Public hospitals are asking us for a ceiling-mounted X-ray radiography system: a tube that hangs from the ceiling and can be taken anywhere over the patient, a table with a sliding top, and an upright stand for chest images. They buy by tender, so one design has to fit every room on the list, comply with IEC 60601-1, and be something their own technicians can keep running. Count on 200 rooms a year.

The rooms are 6.5 by 4.2 m, with 41 mm steel strut channels every 568 mm across the ceiling, 2.93 m up. We buy the tube and collimator, 30 kg together. Two 16 mm high-voltage cables feed the tube. They can't be cut or joined, mustn't flex tighter than 100 mm, and end in plugs 37 mm across. The detectors are wireless panels, 460 x 460 x 15 mm. Tube focus and chest detector must both reach from 0.55 to 1.7 m above the floor, and the tube should follow the chosen detector's height by itself. The chest detector must also turn flat, and patients lean on it with up to 500 N. The table takes a lying patient of 210 kg, goes down to 620 mm for wheelchair users and up to 780 mm for staff in under 20 seconds, and its top slides 1 m lengthwise and 200 mm across.

One radiographer places the tube with one hand, 40 N at most. Once they let go, a 300 N knock mustn't move it. Apart from the generator you have 230 V and 600 W, and 800 kg for everything. We're a sheet-metal and machining shop with no press tools or large moulds, and two fitters install each room.

**Design reasoning**

**What hangs, and who pushes it**

The brief allows one hand and 40 N for the tube. I could motorise every axis, but each drive then needs collision protection and a share of 600 W. So people push, and motors do only what a hand can't: the table lift and the tube's height tracking.

My mass estimate for what moves overhead is bridge 90 kg, carriage 97, moving column 21, swivel and arm 10, head 38, together 256 kg. On hard steel tracks with about 1% rolling resistance that needs 256 x 9.81 x 0.01 = 25 N.

Two ceiling rails lie 1,850 mm apart, bolted up at the 568 mm strut pitch, and carry a 3,200 mm bridge. Steering on both rails would need them parallel to a few tenths over 4.8 m, which two fitters on ladders won't achieve. So the rear rail alone steers, with rollers on both sides of its web, and the front truck floats 2 mm each way.

At the rear end of its travel the carriage's middle stands 665 mm behind the rear rail. The front truck then wants to rise with about 0.4 kN, so both trucks also have rollers under the rail's upper flange. They have 1.2 mm of play, which will be felt there.

Long members are aluminium extrusions: 400 ceiling rails a year is 1.9 km of one section. Tracks and brake strips are stainless flat bar. Overhead, the strips lie in T-slots and the tracks between rims, so nothing hangs by adhesive alone. Two permanent magnets per axis hold 200 N each in shear, 400 N together. They float on shoulder screws, so they carry none of the rollers' load, and they let go only under current.

**A column that gets out of the way**

Two moving stages could cover 0.55 to 1.7 m. With the 260 mm overlap that the guide rollers need, each would travel about 650 mm, and the fixed outer section would end near 1.78 m, where tall staff walk. Three stages of 500 mm keep that end at 1,917 mm and take the focus from 468 to 1,968 mm. The price is one more set of rollers.

The sections are eight-sided extrusions, 156, 130, 104 and 78 mm across. Pairs of needle rollers run on ground wear-steel bars, 48 rollers in all, each set on an eccentric after nesting. A 400 N push at the bottom of the handle, fully out, acts 1.75 m below the lower rollers of the second section: 400 x (1.75 + 0.23) / 0.23 / 2 = 1.7 kN on a roller rated 3 kN. The head's overhang adds about 0.3 kN.

A counterweight would need 1.5 m of fall beside the column, in plain view. A spring balancer in the carriage needs none. The drum has steps of 30, 60 and 90 mm radius, one for each section, so ropes keep the stages in step. The torque is 48 kg x 9.81 x 0.09 + 7 kg x 9.81 x (0.03 + 0.06 + 0.09) = 55 N m. The balancer gives 54, settable by 10%, and the cable store helps it a little.

A gear motor turns the drum at 7.5 rpm, or 70 mm/s at the tube. Its clutch is open without current, so a hand moves the tube freely. A separate coupling slips at 12 N m on lowering, about 130 N at the tube. A second 4 mm rope runs along under spring load, and a switch on the main rope stops the tube's motor if that goes slack.

**Cables that may not turn**

A reel of 105 mm radius would make 1,500 / (2 x pi x 105) = 2.3 turns, and an unbroken cable would twist with it. Slip rings aren't an option at these voltages. So the high-voltage pair runs twice round a fixed and a sliding arch of rollers. Four falls share the stroke: 1,500 / 4 = 375 mm of slide, and the slot gives 385. A 160 N retractor leaves 160 / 4 = 40 N on the pair. Only the thin leads use a reel.

Both energy chains, the arches and the roller quadrant over the column keep the pair at 105 mm or more. The cables then go down inside the column and out through the swivel, a crossed roller bearing. Its 55 mm bore passes a 37 mm plug beside a 16 mm cable.

**Head joints**

A sprung bolt locks the swivel every 15 degrees: 4 kN x 0.087 m = 348 N m. Between steps two magnets hold 2 x 200 N x 0.078 m = 31 N m. The tilt axis passes through the head's centre of mass, so its 40 N m brake only resists pushes. The chest detector uses the same hub, shaft, bearings and brake.

**Table**

Guided lifting columns would manage the 160 mm of travel asked for. To fit under the frame at the brief's low height, they'd keep only about 285 mm of overlap when raised, and 0.1 mm of play would move the end of the run-out top by 0.6 mm. Scissors stand on at least 531 mm, which halves that, and we can laser, saw and weld them.

With the top run out 550 mm and the lift up, the two upper rollers, rated 20 kN each, carry 2,060 x 940 / 531 = 3.6 kN, while the pivots are pulled upward. With the top run out the other way, a patient lying toward its end lifts the rollers instead. That's why they run in closed channels, milled after welding to 0.1 mm of play. Five 60 x 5 tubes resist roll.

The actuator is worst off at the bottom, where it extends 0.60 mm per millimetre of lift. Even if all 225 kg of the table moved, 435 x 9.81 / 0.597 = 7.1 kN, against 8 kN. It only pushes and weighs its load, so an obstacle can stop the descent. The drop in load at which it does so must still be set, and the force on a trapped leg measured. The middle shroud hangs loose and is set down 120 mm above the floor, so it can't trap a foot.

The top is a bought carbon-fibre sandwich between extruded edge rails.

**Chest stand**

Here a counterweight is right, since the stand doesn't travel: 250 x 290 x 90 mm of steel plate is 51 kg. Three magnets hold 600 N. A gas spring carries the detector's weight in tilt, and a bolt locks it every 15 degrees with 4 kN x 0.062 m = 248 N m. Table and stand share one detector housing.

**Making, fitting and service**

Plate is laser-cut, metal covers are folded or rolled, and the large plastic covers are vacuum-formed. Only the small brake cap needs an injection mould.

The rails go up first, then the bridge with its carriage and column, then caps and covers, and last the swivel and head. The table is built upward from its anchored base. The stand is roped after carriage and weight are in.

Truck covers slide off after two screws each, the carriage covers come down along the column once its hose fin is off, and hatches open the chest stand. The track rollers are sealed.

**Check against the brief**

- Room: met. About 5.6 x 3.7 m is swept with everything at its limits.
- IEC 60601-1: to be tested. The foot gap is there. The stop loop isn't complete: the table's stops cut only the lift until a lead joins its stop contactor to the signal connector.
- Cable flexing: missed at the head. The bights under the arm bend at about 50 mm and move with the tilt. They need a loop of at least 100 mm radius, with its room at every tilt worked out, and then a life test. The pair also lies in still bends of about 50 mm over the rear truck and on the carriage. Unless the cable's maker allows those, they must be widened to 100 mm too.
- Panels: met, 460 mm wide in trays of 472 - 2 x 3 = 466 mm inside.
- Heights: met, focus 468 to 1,968 mm with the beam down and 421 to 1,891 mm with it level, chest detector 400 to 1,900 mm. Tracking is to be tested.
- Chest detector flat: met, -20 to 90 degrees.
- 500 N lean: magnets and lock hold it at the 15-degree steps. Between steps the brake gives way at 40 / 0.34 = 118 N on the face's upper edge, 0.34 m from the axis, so it's missed there. The shared tilt brake must become a toothed one of at least 500 x 0.34 = 170 N m, with shaft and key to match, and must clear the tube arm 58 mm below its axis. Arm and welds are to be tested.
- 210 kg: met by actuator and rollers. Edge rails and panel need a proof load, and the roll, estimated at 0.35 degrees, a measurement. Nobody should sit on the end of a run-out top, but patients will. That's missed: rails, rollers and anchors must be sized and proof-loaded for 210 kg there.
- Table: met, 560 to 870 mm in 16 s, 1,100 mm lengthwise, 240 mm across.
- 40 N push: to be tested.
- 300 N knock: met along, across and in height (40 N m / 0.09 m = 444 N), but for about 1 mm of guide play when the tube hangs far to one side. Missed in tilt, which yields at about 150 N at the handle, and in swivel between steps. The toothed brake covers the tilt's 40 x 300 / 150 = 80 N m; the swivel needs a finely toothed ring and pawl instead of holes and bolt, sized for 300 N at the handle and clear of the magnets and the end stop.
- 600 W: running loads are about 17.8 A x 24 V = 427 W. If both motors started together at full current, short peaks would reach 566 W before supply losses, or 629 W at 90% efficiency. So the tube's motor, whose load is balanced, is held to 6 A at its start instead of 8. The peak is then (566 - 2 x 24) / 0.9 = 576 W, which must be measured with the toothed brake fitted, as that may draw more.
- 800 kg: met on an estimate of 700, with 256 overhead, 225 in the table and the rest in rails and chest stand. The parts still to be drawn come on top, so it must be added up again with them.
- Two fitters: met with two hand-cranked lifts in their kit, one under each end of the bridge. Bridge, carriage and column go up together at about 208 kg, and each lift takes 250.
- Own technicians: not shown. Changing a rope, a column roller and a high-voltage cable has to be tried with hand tools.

Some collisions are still open, and our risk analysis has yet to show whether the operator alone may guard against them. The head can be lowered onto the table or pushed into the chest stand. A patient could be squeezed under it, so the controllers stop the tube's motor when the drum stands still, and the rising lift when its load pin reads 250 N more than its lowest value since it got moving. A steady load presses the pin less the higher it stands, so that's 250 x 0.60 = 150 N at the bottom and 250 x 0.81 = 202 N at the top on a body that doesn't yield. But a patient does, and the steady load's reading falls meanwhile: after 30 mm at the bottom, with 435 kg on the lift, it's 250 x 0.627 + 435 x 9.81 x (0.627 / 0.597 - 1) = 371 N. That's too much, so the table's board must also read the actuator's potentiometer and allow for the height. Both stops are to be tested. A turned collimator can touch the column's hose fin when the tube is near the top, tilted past 90 degrees and swung through 90 to 125, so the fin must be cut back or the tilt stopped at 90. The cable store's rail is located by its screws alone, so it has to be aligned at assembly.

The model that follows doesn't have these yet: the wider cable loop at the head, wider still bends unless the cable's maker allows the present ones, the toothed tilt brake, the swivel's toothed ring and pawl, a lead from the actuator's potentiometer to the table's board, one from its stop contactor to the signal connector, the cure for the hose fin, and parts sized for a patient on the end of the top. Please release nothing for patients until all of them are made and tested, and with them both stops against squeezing and the one on the lift's descent.

design.py (build123d, millimetres) builds the pieces and their assembly, and ends with product, the parts list, where each made piece names the folder of its shop programs. Its other words: bodies: what moves as one, the first standing still; joins: how the copies of a body hold; joints: a tree, each at 0 in the pose drawn; stops: copies that meet at the end of a range; loops: pins that close a linkage; couples: gears, screws, belts and cables; followers: pushed along until they touch; springs: their two ends; cables: drawn only; order: each copy with the way it comes from, and how far; show: about six seconds of the product at work; stands: false if it is held, hung or bolted down; mounted: what a wall, door or bench holds; along: threaded on before the wire is fixed; carries: the load of its use; yearly: how many are made in a year; spec: the ratings, loads, sizes and flows of such a product; drives: what moves each axis; tools: tool points with their payload. Part 1 of 7:

FILE: design.py
"""Ceiling-mounted X-ray radiography room: tube suspension, elevating table and chest stand."""
import math
from contextlib import contextmanager
from functools import cache

from build123d import *


UP, DOWN, RIGHT, LEFT, BACK, FRONT = (0, 0, 1), (0, 0, -1), (1, 0, 0), (-1, 0, 0), (0, 1, 0), (0, -1, 0)
BOTH = (1, -1)
STAND = (Align.CENTER, Align.CENTER, Align.MIN)
HANG = (Align.CENTER, Align.CENTER, Align.MAX)

# ---------------------------------------------------------------- standard parts
PITCH = {3: 0.5, 4: 0.7, 5: 0.8, 6: 1, 8: 1.25, 10: 1.5, 12: 1.75, 16: 2}
CLEAR = {3: 3.4, 4: 4.5, 5: 5.5, 6: 6.6, 8: 9, 10: 11}
SINK = {4: 9, 5: 11.2, 6: 13.5, 8: 18, 10: 22.5}  # countersinks for ISO 10642
BIG_ROLLER, MID_ROLLER, SMALL_ROLLER = (40, 12, 2, 12, 10), (26, 10, 2, 8, 8), (19, 6, 0.2, 6, 6)  # diameter, width, collar, stud, stud length
SCISSOR_ROLLER, FRAME_ROLLER, TOP_ROLLER = (40, 16, 2, 16, 12), (40, 16, 2, 16, 24), (22, 12, 2, 10, 8)
BIG_R, MID_R, SMALL_R, TOP_R = (roller[0] / 2 for roller in (BIG_ROLLER, MID_ROLLER, SMALL_ROLLER, TOP_ROLLER))
ROLLER_GAP, ROLLER_PLAY, END_PLAY = 2, 0.4, 0.3
CHANNEL_PLAY, GUIDE_PLAY = 1.2, 0.4  # of rollers in and beside large extrusions, which run as pressed and coated
BUFFER_D, BUFFER_H, END_BUFFER_D, END_BUFFER_H = 20, 10, 25, 30
MAGNET, MAGNET_EARS, MAGNET_FLOAT, EAR_T = (50, 30, 20), 32, 2, 3  # a brake magnet floats that far each way
MAGNET_SCREW, PIVOT_SCREW = (5, 12, 4, 7, 9, 4), (16, 20, 12, 12, 24, 11)  # shoulder screws: diameter and length of shoulder, thread and head
BRAKE_H, EAR_Z = MAGNET[2] + MAGNET_FLOAT, MAGNET_SCREW[1] - MAGNET_FLOAT - EAR_T
STRIP_W, STRIP_T, TRACK_W, TRACK_T = 30, 3, 20, 4
WIDE_STRIP, SLOT_MOUTH, SLOT_LIP, SLOT_DROP, TRACK_RIM = 40, 35, 4, 7.5, (3, 2)  # overhead, strips lie in T-slots and tracks between rims
SHEAVE_D, SHEAVE_W, ROPE_R, SHEAVE_PIN_D = 80, 12, 36, 12
LUG_T, LUG_W, LUG_H, LUG_SPAN, SHEAVE_SPACER = 8, 40, 42, 72, 24
KEEPER_PIN, KEEPER_GAP = (6, 90), 1  # keepers stand so near to the rims of sheaves and drum that a slack rope cannot leave them
SHEET = 1.5
PRESS = 0.01  # interference of a ball bearing's rings on the diameter: seats k5 and M7
NUTS = {3: (5.5, 2.4), 4: (7, 3.2), 6: (10, 5.2), 10: (16, 8.4)}  # ISO 4032: across flats, height
DOME_NUT, HEAVY_WASHER = (10, 4.8, 9.5, 7.2), (6.4, 17, 3)  # DIN 1587 M6: across flats, their height, dome, thread depth; DIN 7349
GROMMET_LIP, LINK_HOLE, BUCKY_PORT_D, ARM_CABLE_D, ARM_PORT_D = 1.5, 14, 20, 16, 22
DETENT_T, DETENT_HOLE, DETENT_GAP = 5, 7, 0.6  # a sprung ball drops into the holes of a hard disc
LOCK_D, LOCK_HOLE, LOCK_STROKE, LOCK_COIL, LOCK_STEP = 8, 8.1, 5.5, (22, 50), 15  # a sprung bolt locks swivel and chest tilt at every step; a solenoid draws it
CONTACTOR, TERMINAL_BOX, BOX_EARS = (80, 45, 36), (80, 50, 30), 47
DRAW_WIRE, DRAW_WIRE_EARS, WIRE_OUTLET, WIRE_POST = (60, 60, 60), 36, (26, 26, 64), 22
CHAIN_END, CHAIN_WINDOW, CHAIN_SEAT = (40, 70, 25), (57, 20), 17  # end link of an energy chain
HV_D, FLEX_R = 16, 105  # a high-voltage cable, and the least radius at which chains, store and quadrant flex it
CHAIN_BAND = (CHAIN_END[1] + CHAIN_WINDOW[0]) / 4
CHAIN_HOLES, CHAIN_LANES = [(10, side * CHAIN_BAND) for side in BOTH], (18.7, 0.9, -13.9, -23.7)

# ---------------------------------------------------------------- ceiling rails and bridge
CEILING = 2930
RAIL_L, RAIL_W, RAIL_H, FLANGE, WEB = 4847, 70, 95, 10, 8
RAIL_X, RAIL_YS, RAIL_Z = -920, (200, -1650), CEILING - RAIL_H
STRUT_PITCH, STRUT_HOLES, STRUT_HOLE_D = 568, 9, 11.1  # for bolts into 41 mm strut channel
CAP_T, RAIL_CAP_HOLES, RAIL_RIB, RAIL_BUFFER_X = 8, [(4, 8), (13, RAIL_H - 8)], (7, 15), 22  # the screws go into two ribs of that half width and height
CAM, CAM_XS, CAM_UP, CAM_HOLES = (70, 36, 10), (-950, 1910), 48, 18
TREAD = FLANGE + TRACK_T + BIG_R  # a main roller's axis above its rail's underside
BRIDGE_L, BRIDGE_W, BRIDGE_X, BRIDGE_Y, BRIDGE_Z = 3200, 620, -135, -250, 2720
BEAM_W, BEAM_H, BEAM_TOP = 60, 80, 12
BEAM_X = (BRIDGE_W - BEAM_W) / 2
BRIDGE_END_HOLES = [(0, FLANGE / 2), (0, BEAM_H - BEAM_TOP / 2)]
TRUCK_COVER, TRUCK_COVER_T, TRUCK_COVER_X = (860, 370, 125), 2, 60
TRUCK_Z = BRIDGE_Z + BEAM_H + TRUCK_COVER_T
TRUCK_L, TRUCK_W, TRUCK_T, TRUCK_H, TRUCK_BOLT = 700, 180, 8, 120, 80
TRUCK_COVER_SCREW, TRUCK_SEAM, LINK_X, SENSOR_POST, SENSOR_POST_X = 335, 1, BEAM_X + 12, (30, 16, 112), 200
GUARD, GUARD_GAP, GUARD_HOLES = (78, 16, 3), 3, (1, -29)  # a black strip, screwed behind each end of a truck cover
TRUCK_WALL, TRUCK_SHELF = RAIL_W / 2 + ROLLER_GAP, RAIL_Z - TRUCK_Z
GUIDE_ARM, GUIDE_ARM_UP, GUIDE_ARM_HOLES, PINCH_PLAY = (40, 20, 60), 40, 12, 0.2
TRUCK_MAIN, TRUCK_TAKE_UP, TRUCK_GUIDE, TRUCK_PINCH = 320, 270, 330, 230  # rollers from the truck's middle
TAKE_UP_Y = TRUCK_SHELF + RAIL_H - FLANGE - MID_R - CHANNEL_PLAY
SID_X, SID_HOLES, SID_FOOT, SID_HEAD = -57, 12, 10, (14, 20, 58)
TROUGH_YS, TROUGH_H, TROUGH_LIP, TROUGH_T, TROUGH_L, TROUGH_X = (98, 174 + 2 * FLEX_R, 199 + 2 * FLEX_R), 37, 10, 2.5, 4400, -400  # behind the rear rail
TROUGH_LANES = (TROUGH_YS[0] + 38, TROUGH_YS[1] - 38)  # the energy chain's towed and fixed leg
CHAIN_X, TOW_X, TOW_T = -1240, (CHAIN_END[0] - TRUCK_L) / 2, 3  # its fixed end in the room, and its towed end on the truck
BRIDGE_LANES, CHAIN_YS, CHAIN_Z, CHAIN_GUIDE_T = (203, 203 - 2 * FLEX_R), (0, -150), 2724, 3  # fixed and towed end of the bridge's chain
CHAIN_MIDDLE = CHAIN_GUIDE_T + CHAIN_END[1] / 2
CHAIN_GUIDE_L, CHAIN_GUIDE_YS, CHAIN_GUIDE_X, CHAIN_SHELF_L = 1670, (-250, -730, -1210), 264, 130
DROP_YS, TRUCK_BOX = (124, 142, 157, 168), (115, 40)  # cables go down through the rear truck cover
BRIDGE_WIRE, CARRIAGE_WIRE_AT, CHEST_WIRE_AT = (10 - RAIL_L / 2, 69), (14, 420), (-66, 100)  # draw-wire sensors
BRIDGE_REACH = RAIL_L / 2 - END_BUFFER_H - TRUCK_MAIN - BIG_R
BRIDGE_RANGE = [RAIL_X - BRIDGE_X - BRIDGE_REACH, RAIL_X - BRIDGE_X + BRIDGE_REACH]

# ---------------------------------------------------------------- carriage
CARRIAGE_Y, CARRIAGE_BASE = 115, 355
UPPER_COVER, UPPER_COVER_Z = (640, 830, 165), 2545
LOWER_COVER, LOWER_COVER_AT = (570, 485, 178), (-109, 262)
DECK_TOP, DECK_T = BRIDGE_Z - STRIP_T - BRAKE_H, 8
DECK_Z, DECK_W, DECK_L = DECK_TOP - DECK_T, UPPER_COVER[0] - 2 * SHEET, 800
COVER_SCREWS, DECK_BRAKE_Y = (-300, -100, 300), 0
BLOCK, BLOCK_BOLT = (25, 60, 90), 20
BLOCK_AXLE, BLOCK_GUIDE = BRIDGE_Z + TREAD - DECK_TOP, ROLLER_GAP - MID_R - GUIDE_PLAY
BLOCK_X = BRIDGE_W / 2 - BEAM_W - ROLLER_GAP
STOP_BLOCK = (25, 25, 70)
STOP_BLOCKS = [(side * (BLOCK_X - STOP_BLOCK[0] / 2), 60) for side in BOTH]  # on the bridge's ends, above the cable loops
CARRIAGE_REACH = BRIDGE_L / 2 - STOP_BLOCK[2] - END_BUFFER_H - CARRIAGE_BASE - BLOCK[1] / 2
CARRIAGE_RANGE = [BRIDGE_Y - CARRIAGE_Y - CARRIAGE_REACH, BRIDGE_Y - CARRIAGE_Y + CARRIAGE_REACH]
DRUM_X, DRUM_Z, DRUM_Y0, DRUM_SPAN = 40, 2530, 178, 222  # balancer
HANGER_W, HANGER_T = 220, 12
DRUM_L, DRUM_BORE, DRUM_RS, ROPE_DS = 161, 30, (30, 60, 90), (2, 2, 4)  # one step of the drum for each moving section: radius to the rope's middle, and its rope
BARREL_RS, BARREL_ZS, DRUM_RIMS = [r - d / 2 for r, d in zip(DRUM_RS, ROPE_DS)], [(30, 52), (54, 76), (79, 141)], (35, 65, 97)
COMB_T, COMB_SCREWS = 12, (40, 140)
SPRING_D, SPRING_L, SPRING_BOLTS = 220, 60, 95
GEARBOX, GEARBOX_BOLTS = (100, 100, 66), 40
DRUM_KEYS, MOTOR_KEY = (110, 192), -45
REEL_D, REEL_H, REEL_BACK, REEL_ASIDE, REEL_BOLTS, REEL_EARS, REEL_MOUTH = 200, 75, 250, 78, 112, 110, (90, 40)  # for the three thin leads; its mouth points straight at the quadrant
STORE_X, STORE_Y, STORE_FALLS, STORE_LANE, STORE_PAIR = -339, -97, 4, 38.5, 16.4  # the high-voltage pair is stored in falls between a fixed and a sliding arch of rollers
STORE_LINK, STORE_SLOT, STORE_SPARE = 31, 90, 5  # deck that is left between the arches, width of the sliding one's slot, and its spare travel at each end
ARCH_RS, ARCH_T, ARCH_PIN, ARCH_PINS = (106, 114), 3, (6, 85), 10  # cheeks of the fixed and the sliding arch
ARCH_ROLLER, ARCH_FLANGE = (16, 38), (26, 2)
CARRIER, CARRIER_BACK = (50, 6), 35  # joins the sliding arch to the rail's block
STORE_RAIL, STORE_RAIL_AT, STORE_RAIL_PITCH, STORE_RAIL_HOLES, STORE_RAIL_SINK = (460, 15, 15), (-406, 162), 60, 8, (7.5, 5.3)  # profile rail, size 15
STORE_BLOCK, STORE_BLOCK_BODY, STORE_BLOCK_GAP, STORE_BLOCK_HOLES = (61.4, 34, 28), 39.4, 4.3, 13
RETRACTOR, RETRACTOR_AT, RETRACTOR_HOLES, RETRACTOR_NOSE, STORE_ROPE_D, STORE_ROPE_X = (100, 52, 110), (-424, 446), 30, 4, 2, -432  # draws the sliding arch back
SADDLE, SADDLE_AT, SADDLE_PITCH, SADDLE_SEAT = (32, 12.5, 12), (-364, -147), 22, HV_D - 1  # two saddles clamp the pair where it enters the store
ROLLER_POST, ROLLER_POST_AT = (20, 20, 79), (-252, -82)  # its roller turns the pair toward the quadrant
DECK_RIB, DECK_RIB_Y = (6, 30, 590), 507  # one rib runs beside the slot and one across behind it
SUPPLY, SUPPLY_AT, SUPPLY_HOLES = (215, 115, 30), (-35, -190), 116
BOARD, BOARD_T, BOARD_HOLES, BOARD_RISE, DECK_BOARD_AT = (100, 100), 1.6, 44, 10, (30, -40)
TERMINAL_Y, POWER_TERMINALS, CONTROL_TERMINALS = 43, dict(stop=-27, supply=-9, resistor=9, motor=27), dict(brake1=-32, brake2=-20, brake3=-8, control=19)
LEAD_SLOT_Y, MAINS_HOLE, DECK_EARTH, DECK_RESISTOR = 48, (100, -125), (-200, -225), (-80, -80)  # in the deck
DECK_BOX_AT, DECK_CONTACTOR_AT, HEAD_EARTH_AT, MAGNET_LEAD_HOLE = (19, 250), (140, -30), (-45, 30), (-404, -85)
ROPE_SWITCH, ROPE_SWITCH_EARS, ROPE_SWITCH_AT, FEELER_OUT = (30, 40, 24), 22, (-42, 289), 32  # its feeler bears on the main rope

# ---------------------------------------------------------------- telescope
COLUMN_X, COLUMN_Y = -215, 290
SECTION_W, SECTION_CORNER, BORE_CORNER = (156, 130, 104, 78), (26, 28, 20, 12), (33, 25, 17, 8.5)
SECTION_L, SECTION_WALL, STAGGER, STROKE, DRAWN_OUT = 770, 5, 10, 500, 112
SECTION_TOPS = [DECK_Z - k * (STAGGER + DRAWN_OUT) for k in range(4)]
GUIDE_W, GUIDE_T, GUIDE_L, GUIDE_SEAT, GUIDE_PITCH, GUIDE_LEAD_IN = 16, 8, 760, 1, 350, (1.5, 8)
GUIDE_FACES, GUIDE_ROWS = (0, 90, 180, 270), (None, (15, 245), (15, 208), (15, 235))
ROLLER_NUT, ROLLER_COLLAR = (9, 4.8, 14, 1.2), 15  # shank and flange; the wall is clamped between that flange and the roller's collar
KEY_HOLE_D, KEY_HOLE_DEPTHS = 14, (290, 220, 248)  # both rows of the next section pass behind these holes to be set; in use they stay covered
DOG, DOG_HOLES, DOG_PAD, DOG_DEPTH, DOG_FACES = (16, 7, 32), 8, (14, 6.5, 25), 100, (135, 45, 135)  # buffered stops of each stage, on a corner face
COLUMN_BOLT = 61
ROPE_X, ROPE_YS = 28, (-62, -50, -14, -2)  # second section, third section, safety rope, main rope
ROPE_MIDDLE = (ROPE_YS[0] + ROPE_YS[-1]) / 2
ROPE_EYE_W, ROPE_EYE_T = 9, 2
LIFT_ROPES = [(k, ROPE_DS[k - 1], z, hand) for k, z, hand in ((1, 36, 1), (2, 59, 1), (3, 84, 1), (3, 135, -1))]  # section, diameter, its end's place on the drum, hand of its winding
ANCHOR, ANCHOR_DEPTH, ANCHOR_HOLES = (16, 12, 56), 440, (28, 46)  # of the main rope
SAFETY_ANCHOR, SAFETY_DEPTH, SAFETY_HOLES, SAFETY_STUD = (28, 12, 38), 550, (10, 28), 70
TIMING_STUD, TIMING_OUT = 16, 6  # the thin ropes are set by their studs, through the deck's window with the column run up
QUADRANT_AT, QUADRANT_ANGLE, QUADRANT_DROP, QUADRANT_SPAN, QUADRANT_CHEEK = (-6, 18), 81.5, 14, 54, (114, 98, 3)  # rollers lead the cables down the column
CABLE_ROLLER_D, CABLE_PIN, CABLE_ROLLER_ANGLES = 22, (6, 65), (22, 39, 56, 73, 90)
FIN_Z, FIN_H, FIN_REACH, FIN_T, FIN_HOLES = 1935, 240, 82, 3, (30, 150)
FIN_ASIDE = -22  # the fin stands at the front edge of its foot, inside the circle on which the collimator's back swings

# ---------------------------------------------------------------- swivel, tilt and head
SWIVEL_Z, SWIVEL_RANGE = SECTION_TOPS[3] - SECTION_L, [-135, 202]
SLEW, SLEW_PITCH, SLEW_ROLLER, SLEW_BOLTS, SLEW_SINK = (55, 120, 15), 85, 6, (32.5, 52.5), (9.5, 5.4)  # crossed roller bearing RU85
SLEEVE_D, SLEEVE_L, SLEEVE_FACES, SLEEVE_ROWS = 67, 100, (0, 90), (15, 50, 85)  # screws draw the sleeve into a corner of the inner section
SLEEVE_FLANGE, SHAFT_FLANGE, SWIVEL_BORE, SWIVEL_D, SWIVEL_SEAT = 12, 7, SLEW[0], 76, 5  # a high-voltage plug of 37 passes beside a cable
SWIVEL_X, SWIVEL_Y = (v + (SECTION_W[3] - SLEEVE_D) / 2 - SECTION_WALL for v in (COLUMN_X, COLUMN_Y))
DISC_D, SWIVEL_BRAKE_R, SWIVEL_BRAKES, DETENT_R, DETENT_ANGLE = 194, 78, (4, -62), 70, 55
STOP_PIN_R, STOP_PIN_ANGLE, STOP_PIN = 105, -29, (12, 50)
SWIVEL_LOCK_R, SWIVEL_LOCK_ANGLE = 87, 38
SWIVEL_CABLES = dict(earth=(4.5, -17, 15), stator=(6, -18, 3), anode=(HV_D, -4, 10), cathode=(HV_D, -1, -9), control=(10, 14, 2))  # diameter and place in the hollow shaft
QUADRANT_LANES = dict(earth=22.3, anode=13.6, stator=3.6, cathode=-6.4, control=-19.3)  # the thin leads lie under the flanks of the thick ones
COLUMN_PASSES = dict(stator=[(-12, 0, -330)])  # in the inner section it goes round the anode's cable
ARM_TOP, ARM_T, ARM_BOSS = SWIVEL_Z - SLEEVE_FLANGE - DETENT_T - SLEW[2] - SHAFT_FLANGE, 25, 76
ARM_POCKET = (118, 190, 44, 12)  # from, to, width, depth
HUB_W, HUB_L, HUB_FOOT, HUB_LIP, HUB_BOLTS, HUB_Y = 100, 80, 58, 3, (36, 25), 155
TILT_DISC_D, TILT_DETENT_R, HUB_LUG = 142, 62, (28, 25)  # detents with the beam down and to each side
TILT_BEARING, DRUM_BEARING = (25, 52, 15), (25, 47, 12)  # 6205 and 6005
HUB_SEAT, HANGER_SEAT, SHAFT_SEAT = TILT_BEARING[1] + 0.02, DRUM_BEARING[1] - PRESS, TILT_BEARING[0] + PRESS  # the hub's is H7: its rings lie between lip, spacer and brake
TILT_FLANGE_D, TILT_FACE, TILT_BOLTS, TILT_PILOT, TAIL_D, STUB_D = 80, 15, 29, 30, 20, 8
LOCK_REACH, LOCK_SEAT_D = HUB_LUG[1] + TILT_FACE, 24  # from the bolt's shoulder to the disc
FLAT_DEPTH, FLAT_L = 0.5, 20  # on the stub that turns an angle sensor
ROTARY_D, ROTARY_L, ROTARY_BOLTS, ROTARY_KEY = 100, 45, 42, 24
SENSOR_H, SENSOR_HOLES, BRAKE_CAP_L, BRAKE_CAP_WALL, BRAKE_CAP_HOLES = 12, 24, 64, 2.5, 38
AXIS_SHIFT, AXIS_DROP = 15, 62  # the tilt axis goes through the head's centre of mass, beside and under the focus
TILT_PIN, TILT_PIN_R, TILT_PIN_DEPTH = (10, 30), 46, 16
FOCUS_Z, TILT_RANGE = ARM_TOP + HUB_FOOT + AXIS_DROP, [-125, 125]
TUBE_D, TUBE_L, PORT_D, PORT_DROP, PORT_SCREW, HORN_X, HORN_L, TUBE_END_HOLES = 160, 496, 100, 98, 91, 175, 125, 45
HORN_DIP, PLUG_D, PLUG_L = 60, 37, 50  # the horns point back and down, so that their plugs pass the arm at every tilt
EARTH_PAD, EARTH_PAD_X, PLATE_EARTH = (28, 14, 83), -52, (-100, 92)  # earth screws of the tube's housing and of the head plate
CLAMP_X, CLAMP_T, CLAMP_DEPTH, CLAMP_LUG, CLAMP_SCREW, CLAMP_BOLTS, CLAMP_GAP = 85, 24, 100, 26, 98, 30, 0.5
CRADLE = (210, 100, 15)
TILT_SPACER = HUB_Y - TILT_FACE - DETENT_T - CRADLE[2] - CLAMP_DEPTH  # keeps the arm behind the corners of the swivelled collimator
END_COVER = (166, 166, 132)
COLLIMATOR, COLLIMATOR_TOP, COLLAR_D = (250, 210, 160), 130, 116
HEAD, HEAD_CORNER, HEAD_WALL, HEAD_Z, HEAD_POSTS = (296, 206, 70), 48, 2.2, 1635, (112, 68)
DRAFT, RIM = 4, 4
KEY_BOARD, KEY_BOARD_HOLES, KEY_BOARD_RISE = (200, 120), (58, 36), 60
DISPLAY, DISPLAY_Y = (84, 94, 10.5), 20
HEAD_PORT_Y, SOCKET_Y, SOCKETS = 86, 54, dict(swivel=-46, control=-19, brake=8, sensor=24, lamp=42)
KEYS = [(side * 76, y) for side in BOTH for y in (-39, -13, 13, 39)]
GRIP_D, GRIP_WALL, GRIP_BEND, GRIP_BOW = 25, 2, 40, 420
GRIP_Y, GRIP_OUT, GRIP_POST_X, GRIP_POST_D, HEAD_PLATE_T = -122, 105, 112, 16, 6
GRIP_HALF = [(152, 0), (208, -122)]
GRIP_DROP = 178

# ---------------------------------------------------------------- table
BASE, BASE_T, TABLE_ANCHORS, ANCHOR_D, BASE_EARTH = (946, 376), 10, (440, 160), 19, (346, 35)
SIGNAL, SIGNAL_AT, SIGNAL_HOLES = (30, 24, 14), (-345, 66), 21  # the ion chamber's connector on the base
CABLE_OPENING, INLET_X, INLET_HOLES = (240, 180, 160), 420, 58  # middle, length, width
BAR_L, BAR_W, BAR_T, OUTER_Y, BUSH_FLANGE, BUSH_PLAY = 820, (70, 90), 12, 131, 1, 0.1
SHIM_D, SHIM_T = 22, 2  # each pivot is shimmed to its play with 0 to 4, which takes up the widths of the weldments
INNER_Y = OUTER_Y - BUSH_FLANGE - BUSH_PLAY - SHIM_T - BAR_T
CHANNEL, CHANNEL_L, CHANNEL_X, CHANNEL_RUN_IN, CHANNEL_SLACK = (50, 25, 6), 300, 247, 170, 0.05
CHANNEL_SLOT = 2 * (BIG_R + CHANNEL_SLACK)  # milled after welding, so that a roller changes flanks without a knock
PIVOT_X, PIVOT_Z, UPPER_PIVOT_Z, TABLE_RANGE = -390, BASE_T + CHANNEL[0] / 2 - CHANNEL_SLACK, 545, [-195, 115]  # scissor lift
RISE = UPPER_PIVOT_Z - PIVOT_Z
SPAN = math.sqrt(BAR_L**2 - RISE**2)
BUSH_D, BUSH_OD, BOSS_THREAD = PIVOT_SCREW[0], 18, 26
CROSS_TUBE_D, CROSS_TUBE_WALL, OUTER_TUBES, INNER_TUBES = 60, 5, (312, 130, -312), 345  # in torsion they keep the roll under 0.4 degrees, with the rated patient on the edge
PUSH_AT, ACTUATOR_X, EYE_D, EYE_T = 287, 40, 12.2, 10  # from the bars' crossing; on the base
FRAME_BEAM, FRAME_BEAM_L, FRAME_TOP = (30, 80, 4), 956, 580
FRAME_Y = OUTER_Y + BAR_T + 1 + CHANNEL[1]
BOSS_D, BOSS_Y, BACKING_T = 25, FRAME_Y + FRAME_BEAM[0] + 3, 10
FRAME_END_X, FRAME_END_W, FRAME_END_T, FRAME_END_EAR = (445, 575), 480, 12, 30
FRAME_COVER, COVER_SLOTS = (1160, 542, 92), [(0, 90), (300, 235)]
STOP_X, STOP_Y, STOP_Z, STOP_HOLE = 520, 208, 522, 22.3  # emergency stops at the front corner of the frame cover's left end and in its back, in IEC 60947-5-1 panel holes
APRON, APRON_SAG, APRON_BULGE, APRON_WALL, APRON_RIM = (960, 70, 18), 58, 72, 2.3, 8
TIER_X, TIER_Y, TIER_STEP, TIER_BOW, TIER_CORNER = 476, 196, 10, 88, 20
TIER_BOW_R, TIER_ZS = 2400, [(1, 290), (140, 376), (336, 543)]
TOE_ROOM = 120  # no shroud comes nearer to the floor: the gap for a foot of IEC 60601-1
SHROUD_RANGE = (TOE_ROOM - TIER_ZS[1][0], TABLE_RANGE[1])
POST_W, POST_T, POST_HOLES, RING_HOLE, SKIRT_HOLES = 100, 4, [(y, z) for y in (25, -25) for z in (40, 120)], 100, (50, 120)
RING_Z, RING_H, RING_END_T, SKIRT_Z, PEG_Y, PEG_D, PEG_SLOT = 360, 30, 8, 470, 25, 8, 14
GLIDE, GLIDE_Y, GLIDE_Z, OUTER_GLIDE_Y, OUTER_GLIDE_Z = (24, 24, 8), 130, 156, 165, 352  # two rows keep the middle shroud upright
PEDAL_W, PEDAL_PITCH, PEDAL_Y, PEDAL_Z, PEDAL_REACH, PEDAL_TURN = 162, 171, -182, 24, 120, 6
PEDAL_XS = [(k - 1.5) * PEDAL_PITCH for k in range(4)]
PEDAL_ROD_D, PEDAL_LUG_T, PEDAL_LEVER, PEDAL_SPRING_X, PEDAL_UNDER, SPRING_SEAT, SPRING_SEAT_D = 8, 8, 28, 50, 6, 2, 15
PEDAL_HALF = 2 * PEDAL_PITCH + PEDAL_LUG_T / 2
SWITCH, SWITCH_HOLES = (36, 14, 15), 13
TRAY_X, TRAY_W, TRAY_T, TRAY_RISE, TRAY_STEP = (-262, -212, -4), 220, 3, 10, 62
STOP_NUT_Z, TABLE_CONTACTOR_AT = 2, (-345, -45)
TRAY_POSTS = [(x, y) for x in (-85, -14) for y in (102, -102)] + [(-196, -4)]
TABLE_BOARD_AT, RESISTOR_AT, RESISTOR_HOLES, STOP_AT = (-148, 56), (-40, 65), 20, (-239, -60)
TABLE_SUPPLY, TABLE_SUPPLY_AT, TABLE_SUPPLY_HOLES = (130, 86, 43), (-122, -53), 72
LOAD_PIN_HEAD, LOAD_SOCKET = 22, (-43, -12)  # the actuator's foot pin weighs the lift; its socket on the drive board
CROSS_X, CROSS_W, CROSS_H, CROSS_L, CROSS_Z, CROSS_BASE, CROSS_TRAVEL = 515, 80, 110, 670, 590, 170, 120
FRAME_END_TOP = CROSS_Z - STRIP_T - BRAKE_H
CROSS_AXLE, CROSS_GROOVE, CROSS_LINER_T = FRAME_END_TOP + BLOCK_AXLE - CROSS_Z, FRAME_ROLLER[1] + 1, 3
CROSS_HOLES = [(CROSS_GROOVE + 8, 8), (9, CROSS_H - 9), (CROSS_W - 9, 8), (CROSS_W - 9, CROSS_H - 9)]
CROSS_END_T, CROSS_ROLLERS, CROSS_TIE = 8, (BIG_ROLLER[1] / 2, 62), (25, 12)  # the inner roller stands right over those that carry the beam
TOP_L, TOP_W, TOP_Z, TOP_T, TOP_TRAVEL = 2400, 800, 755, 12, 550
EDGE_H, EDGE_RIM, EDGE_AXLE, EDGE_CAP_T, LINER_T = 51, 22, 18, 3, 2  # hard steel liners lie on both flanks of every groove: one carries the patient, the other holds the far end down
EDGE_Y = CROSS_L / 2 + CROSS_END_T + ROLLER_GAP
EDGE_W, EDGE_Z = TOP_W / 2 - EDGE_Y, TOP_Z - EDGE_H
EDGE_GROOVE, EDGE_WALL = TOP_ROLLER[1] + END_PLAY, 8
STOP_PAD, TOP_STOP, TOP_STOP_HOLES = (25, 20, 12), (20, 12, 32), 8  # the top's end stops lie in the rollers' grooves
BRAKE_ANGLE = (50, 25, 5)
BUCKY_TRAVEL, BUCKY_BASE, BUCKY_RAIL_L, BUCKY_AXLE, BUCKY_RAIL_SCREW = 225, 200, 960, 19.5, 24
BUCKY_RAIL_HOLES, BUCKY_BAR, BUCKY_BRAKE_BAR, BUCKY_BRAKE_WALL = (-440, -280, 280, 440), (12, 35), (30, 20, 560), 2
COVER_TOP = FRAME_TOP + SHEET
BUCKY_Z = COVER_TOP + BUCKY_BRAKE_BAR[1] + BRAKE_H

# ---------------------------------------------------------------- detector housing, one for table and stand
BUCKY, BUCKY_T, BUCKY_HOLES, GRID_HOLES, BUCKY_PORT = (515, 490, 70), 2, (241, 154), (241, 205), (110, 60)
RUNNER_H, RUNNER_L, DRAWER_Z, DRAWER_W, DRAWER_H, DRAWER_T = 64, 480, 23, 472, 21, 3
DRAWER_FRONT, DRAWER_SCREWS, DRAWER_SCREW_Z, DRAWER_FRONT_Z = (510, 46, 8), 120, 13, 30
DRAWER_MOUTH, TRAY_MAGNET, TRAY_MAGNET_X, TRAY_MAGNET_Z = (494, 35), (6, 3), 225, 12  # magnets in the front keep the tray shut
SLIDE_L, SLIDE_HS, SLIDE_DEEP, SLIDE_T, SLIDE_BALL, SLIDE_Z, TRAY_TRAVEL = 450, (35, 28, 21), 12.7, 1, 3.2, 35, 476  # ball slides with over-travel
CABINET_HOLES, DRAWER_HOLES, SLIDE_Y = (37, 229, 421), (60, 200, 390), -RUNNER_L / 2  # from the slide's front end
SLIDE_STOP, BALL_ROW, SLIDE_THREAD = 3, 190, 3
CLIP_X, CLIP_D, CLIP_SQUEEZE, PAD_YS, FINGER_HOLE = 170, 8, 0.3, (-120, 120), (-170, 50)  # the panel snaps in between rubber studs and pads
DOCK, DOCK_X, DOCK_HOLES = (40, 11, 38), -60, (12, 212)
PANEL = (460, 460, 15)  # ISO 4090 cassette size, for a field of 430 x 430
CHAMBER_T, GRID_T = 8, 4
GRID_TOP = BUCKY_T + RUNNER_H + CHAMBER_T + GRID_T
BOW_D, BOW_X, BOW_LEG, BOW_APEX, BOW_BEND, BOW_R = 16, 215, 60, 160, 32, 380
PULL_D, PULL_OUT, PULL_BEND = 12, 48, 24  # the chest tray's handle

# ---------------------------------------------------------------- chest stand
STAND_X, STAND_Y, STAND_W, STAND_D, STAND_L, STAND_WALL, FOOT_T = -3120, -855, 310, 160, 1800, 5, 12
STAND_BOLTS = [(x, side * 144) for x in (-11, -149) for side in BOTH]
STAND_SEAM = (-80, 4, 1.5)  # a groove down each side: place, width, depth
FASCIA_W, FASCIA_T, FASCIA_BOLT, FASCIA_GROOVE = 216, 10, 90, -42
STAND_STRIP_W, FASCIA_BAY, FASCIA_BAY_W = 50, 54, 56
HATCH, HATCH_H, HATCH_HOLES, FRONT_HATCH_Z, REAR_HATCH_Z, REAR_HATCH_W = (200, 310), 290, (92, 140), 1038, 180, 164  # service openings and their lids
CHEST_Z, CHEST_RANGE, CHEST_TILT = 1185, [400 - 1185, 1900 - 1185], [-20, 90]
CHEEK_Y, CHEEK_T, CHEST_ROLLER_X, CHEST_ROLLERS = 110, 10, -30, (-130, -340)
YOKE_BAR_X, YOKE_BAR_Z, YOKE_BAR = -FASCIA_T - STRIP_T - BRAKE_H, -235, (240, 10)
YOKE_BRAKES, YOKE_BRIDGE, ADJUSTER_L, ADJUSTER_OUT, CHEST_GLIDES = (-95, -35, 25), 15, 35, 4, (-165, -305)
CHEEK_WINDOW, RELAY_BOX_AT, ARM_LEAD_HOLE = ((-4, -236), 52, 40), (35, -205), (50, 55)
CHEST_ROPE_X, CHEST_ROPE_Y = YOKE_BAR_X - YOKE_BAR[1] / 2, (LUG_SPAN - SHEAVE_W) / 2
CHEST_ARM, CHEST_ARM_X, CHEST_ARM_Z, CHEST_PLATE_T = (160, 3, 396), 22, -25, 6  # side, wall, length
CHEST_AXIS_X, CHEST_BACK, BACK_PLATE_T, YOKE_T = 482, 95, 4, 10
CHEST_HUB_Y, ARM_ROOT_T, FASCIA_PIN = 10, 8, (5, 24)
CHEEK_EDGES, RIB_H, CROSS_RIB_T, SIDE_RIB, SIDE_RIB_Y = (-70, 46), 25, 8, (5, 460), 138  # a frame of four ribs stiffens the detector's back
GAS_ANCHOR, GAS_CRANK = 227, 55  # a gas spring in the arm, from behind the tilt axis to below it, carries the detector's 29 N m
SHELL, SHELL_X, SHELL_Z, SHELL_SCREWS = (570, 2 * (CHEEK_Y + CHEEK_T + SHEET), 74), 80, -30, [(36, 50), (36, -270)]
WEIGHT, WEIGHT_PLATES, TRIM_T, WEIGHT_BOLTS, SHOE, SHOE_HOLES = (250, 290, 20), 4, 10, 80, (97, 8), 90
WEIGHT_X, WEIGHT_Z = CHEST_ROPE_X - 2 * ROPE_R - 1.5 * WEIGHT[2], FOOT_T + 5 + WEIGHT[1] / 2 + CHEST_RANGE[1]
STAND_CAP_H, STAND_CAP_SCREWS = 100, (-40, -120)
SWAGE_HOLE_D = 16  # the swages of the weight's rope ends rise into the head at the top of its travel
STAND_CABLE, STAND_LEAD, ARM_CABLE = (-17, -34), (-53, -60), (65, -60)  # cable holes in the foot, the head and the arm's end
FACE, FACE_WALL = (522, 497, 22), 2.5
CHIN_REST, CHIN_DIP, CHIN_Z, GLUE_LINE = (270, 12, 12), 8, 4, 0.25
POD, POD_AT, POD_SCREWS, POD_GRIP_X, POD_GRIP_OUT = (88, 40, 252), (46, -220), 37, 224, 238
POD_CORNER, POD_CAP_T = 10, 4


# ================================================================ modelling helpers
def at(origin, z=UP, x=None):
    """A place: its origin, and the ways in which its z and x point."""
    return Plane(origin, x or (BACK if abs(z[0]) > 0.9 else RIGHT), z).location


def spots(place, points):
    return [place * Pos(*p) for p in points]


def four(x, y):
    return [(a * x, b * y) for a in BOTH for b in BOTH]


def two(x, y=0):
    return [(x, y), (-x, -y)]


def circle_of(r, count=4, start=45):
    return [(r * math.cos(a), r * math.sin(a)) for a in (math.radians(start + 360 * k / count) for k in range(count))]


def radial(angle, r, z):
    """A place on a face that looks outward from the z axis; its y points up."""
    return Rot(0, 0, angle) * at((r, 0, z), RIGHT)


def holes(places, d, depth, sink=0):
    """Holes that run against each place's z, cut from the piece that is being built."""
    with Locations(*places):
        Cylinder(d / 2, depth, align=HANG, mode=Mode.SUBTRACT)
        if sink:
            Cone(d / 2, sink / 2, (sink - d) / 2, align=HANG, mode=Mode.SUBTRACT)


def pierce(points, d):
    """Round holes in the sketch that is being drawn."""
    with Locations(*points):
        Circle(d / 2, mode=Mode.SUBTRACT)


def window(points, length, width, r=3):
    with Locations(*points):
        RectangleRounded(length, width, r, mode=Mode.SUBTRACT)


def path(points, close=False):
    """Straights through corners (x, y), with an arc at each corner (x, y, radius)."""
    corners, edges, ends = [Vector(*p[:2]) for p in points], [], []
    for k, (p, corner) in enumerate(zip(points, corners)):
        if len(p) > 2:
            a, b = (corners[k - 1] - corner).normalized(), (corners[(k + 1) % len(points)] - corner).normalized()
            half = math.radians(a.get_angle(b)) / 2
            reach = p[2] / math.tan(half)
            ends.append((corner + a * reach, corner + (a + b).normalized() * (p[2] / math.sin(half) - p[2]), corner + b * reach))
        else:
            ends.append((corner,))
    for k, end in enumerate(ends):
        if len(end) == 3:
            edges.append(Edge.make_three_point_arc(*end))
        if (close or k + 1 < len(ends)) and (end[-1] - ends[(k + 1) % len(ends)][0]).length > 1e-6:
            edges.append(Edge.make_line(end[-1], ends[(k + 1) % len(ends)][0]))
    return Wire(edges)


def outline(points, mode=Mode.ADD):
    """Adds the face inside such corners to the sketch that is being drawn."""
    area = sum(a[0] * b[1] - a[1] * b[0] for a, b in zip(points, points[1:] + points[:1]))
    add(Face(path(points if area > 0 else points[::-1], close=True)), mode=mode)


def mirrored(half):
    """Corners of one side, followed by their images in the y axis."""
    return half + [(-p[0], *p[1:]) for p in reversed(half) if p[0]]


def strip(points, t):
    """Corners of a bent sheet's section: the given ones are on its right-hand face, each with the inner radius of its bend."""
    right, left = [], []
    for k, p in enumerate(points):
        here = Vector(*p[:2])
        a = (here - Vector(*points[k - 1][:2])).normalized() if k else None
        b = (Vector(*points[k + 1][:2]) - here).normalized() if k + 1 < len(points) else a
        a = a or b
        way = (a + b).normalized()
        other = here + Vector(-way.Y, way.X) * (t / way.dot(a))
        turns_left = a.cross(b).Z > 0
        right.append((*p[:2], *(r + t * turns_left for r in p[2:])))
        left.append((other.X, other.Y, *(r + t * (not turns_left) for r in p[2:])))
    return right + left[::-1]


def turned(points):
    """A solid of revolution about z through corners (radius, z)."""
    with BuildPart() as part:
        with BuildSketch(Plane.XZ):
            outline(points)
        revolve(axis=Axis.Z)
    return part.part


def ring(bore, outside, z0, z1):
    return turned([(bore / 2, z0), (outside / 2, z0), (outside / 2, z1), (bore / 2, z1)])


def coil(spring):
    """The room that a compression spring takes as fitted."""
    return ring(spring["outer"] - 2 * spring["wire"], spring["outer"], 0, spring["fitted_length"])


def pan(size, t, walls=(0, 90, 180, 270)):
    """A sheet with walls folded up at a radius of one thickness; size is over all."""
    with BuildPart() as part:
        Box(size[0] - 4 * t, size[1] - 4 * t, t, align=STAND)
        for angle in walls:
            out, along = (size[0], size[1]) if angle % 180 == 0 else (size[1], size[0])
            with BuildSketch(Plane.XZ.rotated((0, 0, angle))):
                outline(strip([(out / 2 - 3 * t, 0), (out / 2, 0, t), (out / 2, size[2])], t))
            extrude(amount=along / 2 - 2 * t, both=True)
    return part.part


def bar(width, height, length):
    """Flat stock along z, standing on y = 0."""
    with BuildPart() as part:
        Box(width, height, length, align=(Align.CENTER, Align.MIN, Align.CENTER))
    return part.part


def box_tube(width, height, wall, length):
    with BuildPart() as part:
        with BuildSketch():
            RectangleRounded(width, height, 2 * wall)
            RectangleRounded(width - 2 * wall, height - 2 * wall, wall, mode=Mode.SUBTRACT)
        extrude(amount=length / 2, both=True)
    return part.part


def dome(size, corner, edge, wall=0):
    """The drafted, round-edged shape over which a cover is formed, or with a wall the cover's outside."""
    with BuildPart() as part:
        with BuildSketch():
            RectangleRounded(size[0] + 2 * wall, size[1] + 2 * wall, corner + wall)
        extrude(amount=size[2] + wall, taper=DRAFT)
        fillet(part.edges().group_by(Axis.Z)[-1], edge + wall)
    return part.part


KEY_SIZES = {TAIL_D: (6, 6, 25, 3.5), DRUM_BORE: (8, 7, 40, 4)}  # DIN 6885 by shaft: width, height, length, depth in the shaft


def key_place(shaft, z):
    return at((0, shaft / 2 - KEY_SIZES[shaft][3], z), BACK, UP)


def keyed_bore(shaft, z0, z1):
    """The room for a shaft and its DIN 6885 key in a hub."""
    width, height, _, depth = KEY_SIZES[shaft]
    with BuildPart() as part:
        with BuildSketch(Plane.XY.offset(z0)):
            Circle(shaft / 2)
            Rectangle(width, shaft / 2 + height - depth + 0.3, align=(Align.CENTER, Align.MIN))
        extrude(amount=z1 - z0)
    return part.part


# ================================================================ ceiling rails and bridge
def strip_slot():
    """Corners of the T-slot under a rail, toward +x."""
    inner, mouth = WIDE_STRIP / 2 + 0.4, SLOT_MOUTH / 2
    return mirrored([(-inner - SLOT_LIP - 1, 0), (-inner - SLOT_LIP - 1, -SLOT_DROP, 2), (-mouth, -SLOT_DROP), (-mouth, SLOT_LIP - SLOT_DROP), (-inner, SLOT_LIP - SLOT_DROP), (-inner, 0)])


def track_rim(edge):
    """Corners of the rim on the edge of a rail's lower flange."""
    width, height = TRACK_RIM
    return [(edge, FLANGE + height), (edge - width, FLANGE + height), (edge - width, FLANGE)]


def track_seat(rail_width):
    return Pos((rail_width - TRACK_W) / 2 - TRACK_RIM[0], FLANGE)


def ceiling_rail(cams):
    """Extruded channel along z, open toward +x."""
    half, (reach, height), ((low, _), (high, _)) = RAIL_W / 2, RAIL_RIB, RAIL_CAP_HOLES
    rib = [(reach, FLANGE), (reach, height, 2), (-reach, height, 2), (-reach, FLANGE)]
    with BuildPart() as part:
        with BuildSketch():
            outline([(-half, 0, 2), *strip_slot(), (half, 0), *track_rim(half), *[(low + x, *rest) for x, *rest in rib], (WEB - half, FLANGE, 4), (WEB - half, RAIL_H - FLANGE, 4),
                     *[(high - x, RAIL_H - y, *r) for x, y, *r in rib], (half, RAIL_H - FLANGE), (half, RAIL_H),
                     (-half, RAIL_H), (-half, 80), (2 - half, 78), (2 - half, 74), (-half, 72)])
        extrude(amount=RAIL_L / 2, both=True)
        holes([at((-6, RAIL_H, (k - STRUT_HOLES // 2) * STRUT_PITCH), BACK) for k in range(STRUT_HOLES)], STRUT_HOLE_D, FLANGE)
        holes([at((*p, end * RAIL_L / 2), (0, 0, end)) for end in BOTH for p in RAIL_CAP_HOLES], 6, 18)
        if cams:
            holes([at((-half, CAM_UP, z + side * CAM_HOLES), LEFT) for z in cams for side in BOTH], 5, WEB)
            holes([RAIL_POST], 4, WEB)
    return part.part


RAIL_POST = at((-RAIL_W / 2, BRIDGE_WIRE[1], BRIDGE_WIRE[0]), LEFT)


def make_rear_rail():
    return ceiling_rail(CAM_XS)


def make_front_rail():
    return ceiling_rail(())


def make_rail_track():
    return bar(TRACK_W, TRACK_T, RAIL_L - 2)


def make_rail_brake_strip():
    return bar(WIDE_STRIP, STRIP_T, RAIL_L - 2)


def make_rail_cap():
    with BuildPart() as part:
        with BuildSketch():
            with Locations((0, -SLOT_DROP)):
                RectangleRounded(RAIL_W, RAIL_H + SLOT_DROP, 2, align=(Align.CENTER, Align.MIN))
            pierce(RAIL_CAP_HOLES, CLEAR[6])
            pierce([(RAIL_BUFFER_X, TREAD)], 6)
        extrude(amount=CAP_T / 2, both=True)
    return part.part


def make_cable_trough():
    """The energy chain with the supply cables lies on its side in this trough"""
    front, wall, rear = TROUGH_YS
    with BuildPart() as part:
        with BuildSketch():
            outline(strip([(front, TROUGH_LIP - TROUGH_H), (front, -TROUGH_H, 1), (wall, -TROUGH_H, 1), (wall, -TROUGH_T, 1), (rear, -TROUGH_T)], TROUGH_T))
        extrude(amount=TROUGH_L / 2, both=True)
        holes([at((rear - 12, 0, k * STRUT_PITCH - TROUGH_X), BACK) for k in range(-4, 4)], CLEAR[6], TROUGH_T)
        holes(spots(TROUGH_CHAIN, CHAIN_HOLES), 3, TROUGH_T)
    return part.part


TROUGH_CHAIN = at((TROUGH_LANES[1], TROUGH_T - TROUGH_H, CHAIN_X - RAIL_X - TROUGH_X), BACK, UP)
TOW_SCREWS, TOW_CHAIN = [(side * 11, TRUCK_WALL + 6) for side in BOTH], at((0, TROUGH_LANES[0], 0), DOWN)

def make_tow_arm():
    """Reaches from the rear truck over the trough's lip to the chain's end"""
    with BuildPart() as part:
        with BuildSketch():
            outline(mirrored([(CHAIN_END[0] / 2, TRUCK_WALL, 2), (CHAIN_END[0] / 2, TROUGH_LANES[0] + CHAIN_BAND + 6, 3)]))
            pierce(TOW_SCREWS, CLEAR[5])
        extrude(amount=TOW_T)
        holes(spots(TOW_CHAIN, CHAIN_HOLES), 3, TOW_T)
    return part.part


def chain_seat(side):
    """Where a chain's end stands against the wall of a guide, whose lane is x = 0 and whose rear end is y = 0."""
    return at((side * CHAIN_END[2] / 2, -CHAIN_END[0] / 2, CHAIN_MIDDLE), (-side, 0, 0))


def chain_guide(corners, length, side):
    with BuildPart() as part:
        with BuildSketch(Plane.XZ):
            outline(strip(corners, CHAIN_GUIDE_T))
        extrude(amount=length)
        holes(spots(chain_seat(side), CHAIN_HOLES), 3, CHAIN_GUIDE_T)
    return part.part


def make_chain_guide():
    """Hangs inside the right bridge rail and carries the fixed leg of the bridge's energy chain"""
    t, top, screws_x = CHAIN_GUIDE_T, BRIDGE_Z + BEAM_H - CHAIN_Z, CHAIN_GUIDE_X - BRIDGE_LANES[0]
    wall = CHAIN_END[2] / 2 + t
    with BuildPart() as part:
        add(chain_guide([(-wall, -t), (wall, -t, t), (wall, top, t), (screws_x + 12, top)], CHAIN_GUIDE_L, 1))
        for y, side in ((CHAIN_GUIDE_YS[0] + 30, Align.MIN), (CHAIN_GUIDE_YS[-1] - 30, Align.MAX)):
            with Locations((0, y - CHAIN_YS[0], top - 4)):
                Box(200, CHAIN_GUIDE_L, 20, align=(Align.CENTER, side, Align.MIN), mode=Mode.SUBTRACT)  # the truck covers slide off over its ends
        holes([Pos(screws_x, y - CHAIN_YS[0], top + t) for y in CHAIN_GUIDE_YS], CLEAR[5], t)
    return part.part


def make_chain_shelf():
    """Welded on the deck, it carries the towed leg"""
    t = CHAIN_GUIDE_T
    wall = CHAIN_END[2] / 2 + t
    return chain_guide([(-wall, CHAIN_END[1] + t), (-wall, -t, t), (wall, -t, t), (wall, DECK_TOP - CHAIN_Z)], CHAIN_SHELF_L, -1)


def make_distance_cam():
    """A reference mark: as the bridge passes it, the controller checks the draw-wire sensor from which it takes the distance to the chest stand."""
    with BuildPart() as part:
        with BuildSketch():
            outline(mirrored([(CAM[0] / 2 - 12, -CAM[1] / 2, 3), (CAM[0] / 2, CAM[1] / 2, 3)]))
        extrude(amount=CAM[2])
        holes(spots(Pos(0, 0, CAM[2]), two(CAM_HOLES)), CLEAR[5], CAM[2], SINK[5])
    return part.part


def make_truck():
    """Carries the bridge under one ceiling rail: a wall for the main rollers, a shelf for the guide rollers."""
    half, shelf = TRUCK_W / 2, -RAIL_W / 2 - 3
    with BuildPart() as part:
        with BuildSketch():
            outline([(-half, 0), (half, 0), (half, TRUCK_T), (TRUCK_WALL + 12, TRUCK_T, 4), (TRUCK_WALL + 12, TRUCK_H), (TRUCK_WALL, TRUCK_H), (TRUCK_WALL, TRUCK_T, 4),
                     (-63, TRUCK_T, 2), (-63, TRUCK_SHELF - TRUCK_T, 2), (shelf, TRUCK_SHELF - TRUCK_T), (shelf, TRUCK_SHELF), (-71, TRUCK_SHELF), (-71, TRUCK_T), (-half, TRUCK_T)])
        extrude(amount=TRUCK_L / 2, both=True)
        holes(TRUCK_BOLTS, CLEAR[8], TRUCK_T)
        holes(TRUCK_MAINS, 12, 12)
        holes(TRUCK_TAKE_UPS, 8, 12)
        holes(TRUCK_GUIDES, 8, TRUCK_T)
        holes([arm * at((x, 0, -12), DOWN) for arm in TRUCK_ARMS for x, _ in two(GUIDE_ARM_HOLES)], CLEAR[6], 12)
        holes(spots(TRUCK_TOW, TOW_SCREWS), 5, 12)
        holes(spots(TRUCK_TERMINALS, two(BOX_EARS)), 4, 12)
        holes(spots(TRUCK_BRAKE, two(MAGNET_EARS)) + spots(TRUCK_SWITCH, two(SID_HOLES)) + TRUCK_COVER_HOLES, 4, TRUCK_T)
        holes([at((0, TRUCK_T, end * LINK_X), BACK) for end in BOTH], LINK_HOLE, TRUCK_T, LINK_HOLE + 2)
        holes(spots(TRUCK_POST * at((0, 0, -TRUCK_T), DOWN), POST_SCREWS), CLEAR[5], TRUCK_T, SINK[5])
    return part.part


TRUCK_BOLTS = [at((x, TRUCK_T, z), BACK) for x, z in four(TRUCK_BOLT, BEAM_X)]
TRUCK_MAINS = [at((TRUCK_WALL, TRUCK_SHELF + TREAD, end * TRUCK_MAIN), LEFT) for end in BOTH]
TRUCK_TAKE_UPS = [at((TRUCK_WALL, TAKE_UP_Y, end * TRUCK_TAKE_UP), LEFT) for end in BOTH]
TRUCK_GUIDES = [at((-RAIL_W / 2 - MID_R - PINCH_PLAY, TRUCK_SHELF, end * TRUCK_GUIDE), BACK) for end in BOTH]
TRUCK_BRAKE, TRUCK_SWITCH = at((0, TRUCK_T, 0), BACK, UP), at((SID_X, TRUCK_SHELF, 0), BACK, UP)
TRUCK_ARMS = [at((TRUCK_WALL, TRUCK_SHELF + GUIDE_ARM_UP, end * TRUCK_PINCH), LEFT, UP) for end in BOTH]
TRUCK_TOW, TRUCK_TERMINALS = at((0, TRUCK_H, TOW_X), BACK, UP), at((TRUCK_WALL + 12, TRUCK_BOX[1], TRUCK_BOX[0]), RIGHT, UP)
PINCH_ROLLER = at((0, GUIDE_ARM[1] / 2, TRUCK_WALL + RAIL_W / 2 - WEB - MID_R - PINCH_PLAY), BACK)
TRUCK_COVER_HOLES = [at((x, 0, z), FRONT) for x, z in four(TRUCK_BOLT, TRUCK_COVER_SCREW)]
TRUCK_POST, POST_SCREWS = at((2 - RAIL_W / 2 - WIRE_POST - WIRE_OUTLET[1], TRUCK_T, SENSOR_POST_X), BACK, UP), two(8)
POST_SENSOR = at((-SENSOR_POST[0] / 2, 0, TRUCK_SHELF - TRUCK_T + BRIDGE_WIRE[1] - WIRE_OUTLET[0]), LEFT, UP)


def make_sensor_post():
    """Stands on the rear truck and carries the bridge's draw-wire sensor"""
    with BuildPart() as part:
        Box(*SENSOR_POST, align=STAND)
        holes(spots(at((0, 0, 0), DOWN), POST_SCREWS), 5, 16)
        holes(spots(POST_SENSOR, two(DRAW_WIRE_EARS)), 4, 12)
    return part.part


def make_truck_shim():
    """Lies between truck and bridge rail, so that the load bolts clamp no cover"""
    with BuildPart() as part:
        with BuildSketch():
            RectangleRounded(BEAM_W - 6, TRUCK_W, 3)
            pierce(two(0, TRUCK_BOLT), CLEAR[8])
            pierce([(BEAM_X - LINK_X, 0)], LINK_HOLE + 6)
        extrude(amount=TRUCK_COVER_T)
    return part.part


def make_guide_arm():
    """Holds a guide roller inside the rear rail, whose web alone steers the bridge; the front truck floats 2 each way."""
    with BuildPart() as part:
        Box(*GUIDE_ARM, align=STAND)
        holes(spots(at((0, 0, 0), DOWN), two(GUIDE_ARM_HOLES)), 6, 18)
        holes([PINCH_ROLLER], 8, 14)
    return part.part


def truck_cover(side, height):
    """Half a cover, toward that side of the rail. With two screws out it slides off along the hanging bridge."""
    length, width, t = *TRUCK_COVER[:2], TRUCK_COVER_T
    depth = (width - TRUCK_SEAM) / 2 + 2 * t
    with BuildPart() as part:
        with Locations((0, side * (width - depth) / 2)):
            add(pan((length, depth, height), t, (0, 180 - 90 * side, 180)))
        with BuildSketch(Plane.YZ):
            with Locations((0, height)):
                RectangleRounded(RAIL_W + 52, 2 * (height - 24), 3)  # the rail passes here
        extrude(amount=length / 2, both=True, mode=Mode.SUBTRACT)
        with BuildSketch():
            with Locations(*[(x - TRUCK_COVER_X, 0) for x, _ in two(BEAM_X)]):
                RectangleRounded(BEAM_W, TRUCK_W + 4, 3)  # the shims
            with Locations(*[(x - TRUCK_COVER_X, side * TRUCK_BOLT) for x, _ in two(TRUCK_COVER_SCREW)]):
                Circle(CLEAR[4] / 2)
            if side > 0:
                with Locations((BRIDGE_LANES[0] - TRUCK_COVER_X, 0)):
                    RectangleRounded(56, width - 20, 8)  # the cables' slot is open toward the seam
        extrude(amount=t, mode=Mode.SUBTRACT)
    return part.part


GUARD_SEATS = [at((end * (TRUCK_COVER[0] / 2 - TRUCK_COVER_T), -(RAIL_W + GUARD[0]) / 2 - GUARD_GAP, TRUCK_COVER[2] - GUARD[1] / 2), (end, 0, 0)) for end in BOTH]
GUARD_SCREWS = [seat * Pos(x, 0, TRUCK_COVER_T) for seat in GUARD_SEATS for x in GUARD_HOLES]


def make_truck_cover():
    with BuildPart() as part:
        add(truck_cover(-1, TRUCK_COVER[2]))
        holes(GUARD_SCREWS, CLEAR[4], TRUCK_COVER_T)
    return part.part


def make_rail_guard():
    """Closes the gap between cover and rail, above the distance cams."""
    with BuildPart() as part:
        with BuildSketch():
            RectangleRounded(*GUARD[:2], 2)
            pierce([(x, 0) for x in GUARD_HOLES], CLEAR[4])
        extrude(amount=-GUARD[2])
    return part.part


def make_truck_back_cover():
    """Low enough to pass under the cable trough"""
    return truck_cover(1, TRUCK_COVER[2] - TROUGH_H)


def bridge_rail(hand):
    """Extruded channel along z, open toward +x, with a rib that keeps the rollers down; hand is 1 on the right."""
    half, roof, rib = BEAM_W / 2, BEAM_H - BEAM_TOP, TREAD + BIG_R + CHANNEL_PLAY
    track = half - TRACK_RIM[0] - TRACK_W - 0.6
    with BuildPart() as part:
        with BuildSketch():
            outline([(-half, 0, 3), *strip_slot(), (half, 0), *track_rim(half), (track, FLANGE), *track_rim(track),
                     (WEB - half, FLANGE, 2), (WEB - half, roof, 2), (half - 10, roof, 2), (half - 10, rib), (half, rib), (half, BEAM_H),
                     (-half, BEAM_H, 3), (-half, 56), (1.5 - half, 54), (1.5 - half, 14), (-half, 12)])
        extrude(amount=BRIDGE_L / 2, both=True)
        holes([at((0, BEAM_H, hand * (y + side * TRUCK_BOLT - BRIDGE_Y)), BACK) for y in RAIL_YS for side in BOTH], 8, BEAM_TOP)
        holes([at((*p, end * BRIDGE_L / 2), (0, 0, end)) for end in BOTH for p in BRIDGE_END_HOLES], 6, 18)
        if hand > 0:
            holes([at((BEAM_X - CHAIN_GUIDE_X, BEAM_H, y - BRIDGE_Y), BACK) for y in CHAIN_GUIDE_YS], 5, BEAM_TOP)
        else:
            holes([at((BEAM_X - LINK_X, BEAM_H, BRIDGE_Y - y), BACK) for y in RAIL_YS], LINK_HOLE, BEAM_TOP, LINK_HOLE + 2)  # the front brake's lead lies inside this rail
    return part.part


def make_left_bridge_rail():
    return bridge_rail(-1)


def make_right_bridge_rail():
    return bridge_rail(1)


def make_bridge_track():
    return bar(TRACK_W, TRACK_T, BRIDGE_L - 2)


def make_bridge_brake_strip():
    return bar(WIDE_STRIP, STRIP_T, BRIDGE_L - 2)


BRIDGE_POST = (BRIDGE_X - CARRIAGE_WIRE_AT[0] + WIRE_OUTLET[1], DECK_TOP + WIRE_OUTLET[2] - BRIDGE_Z)
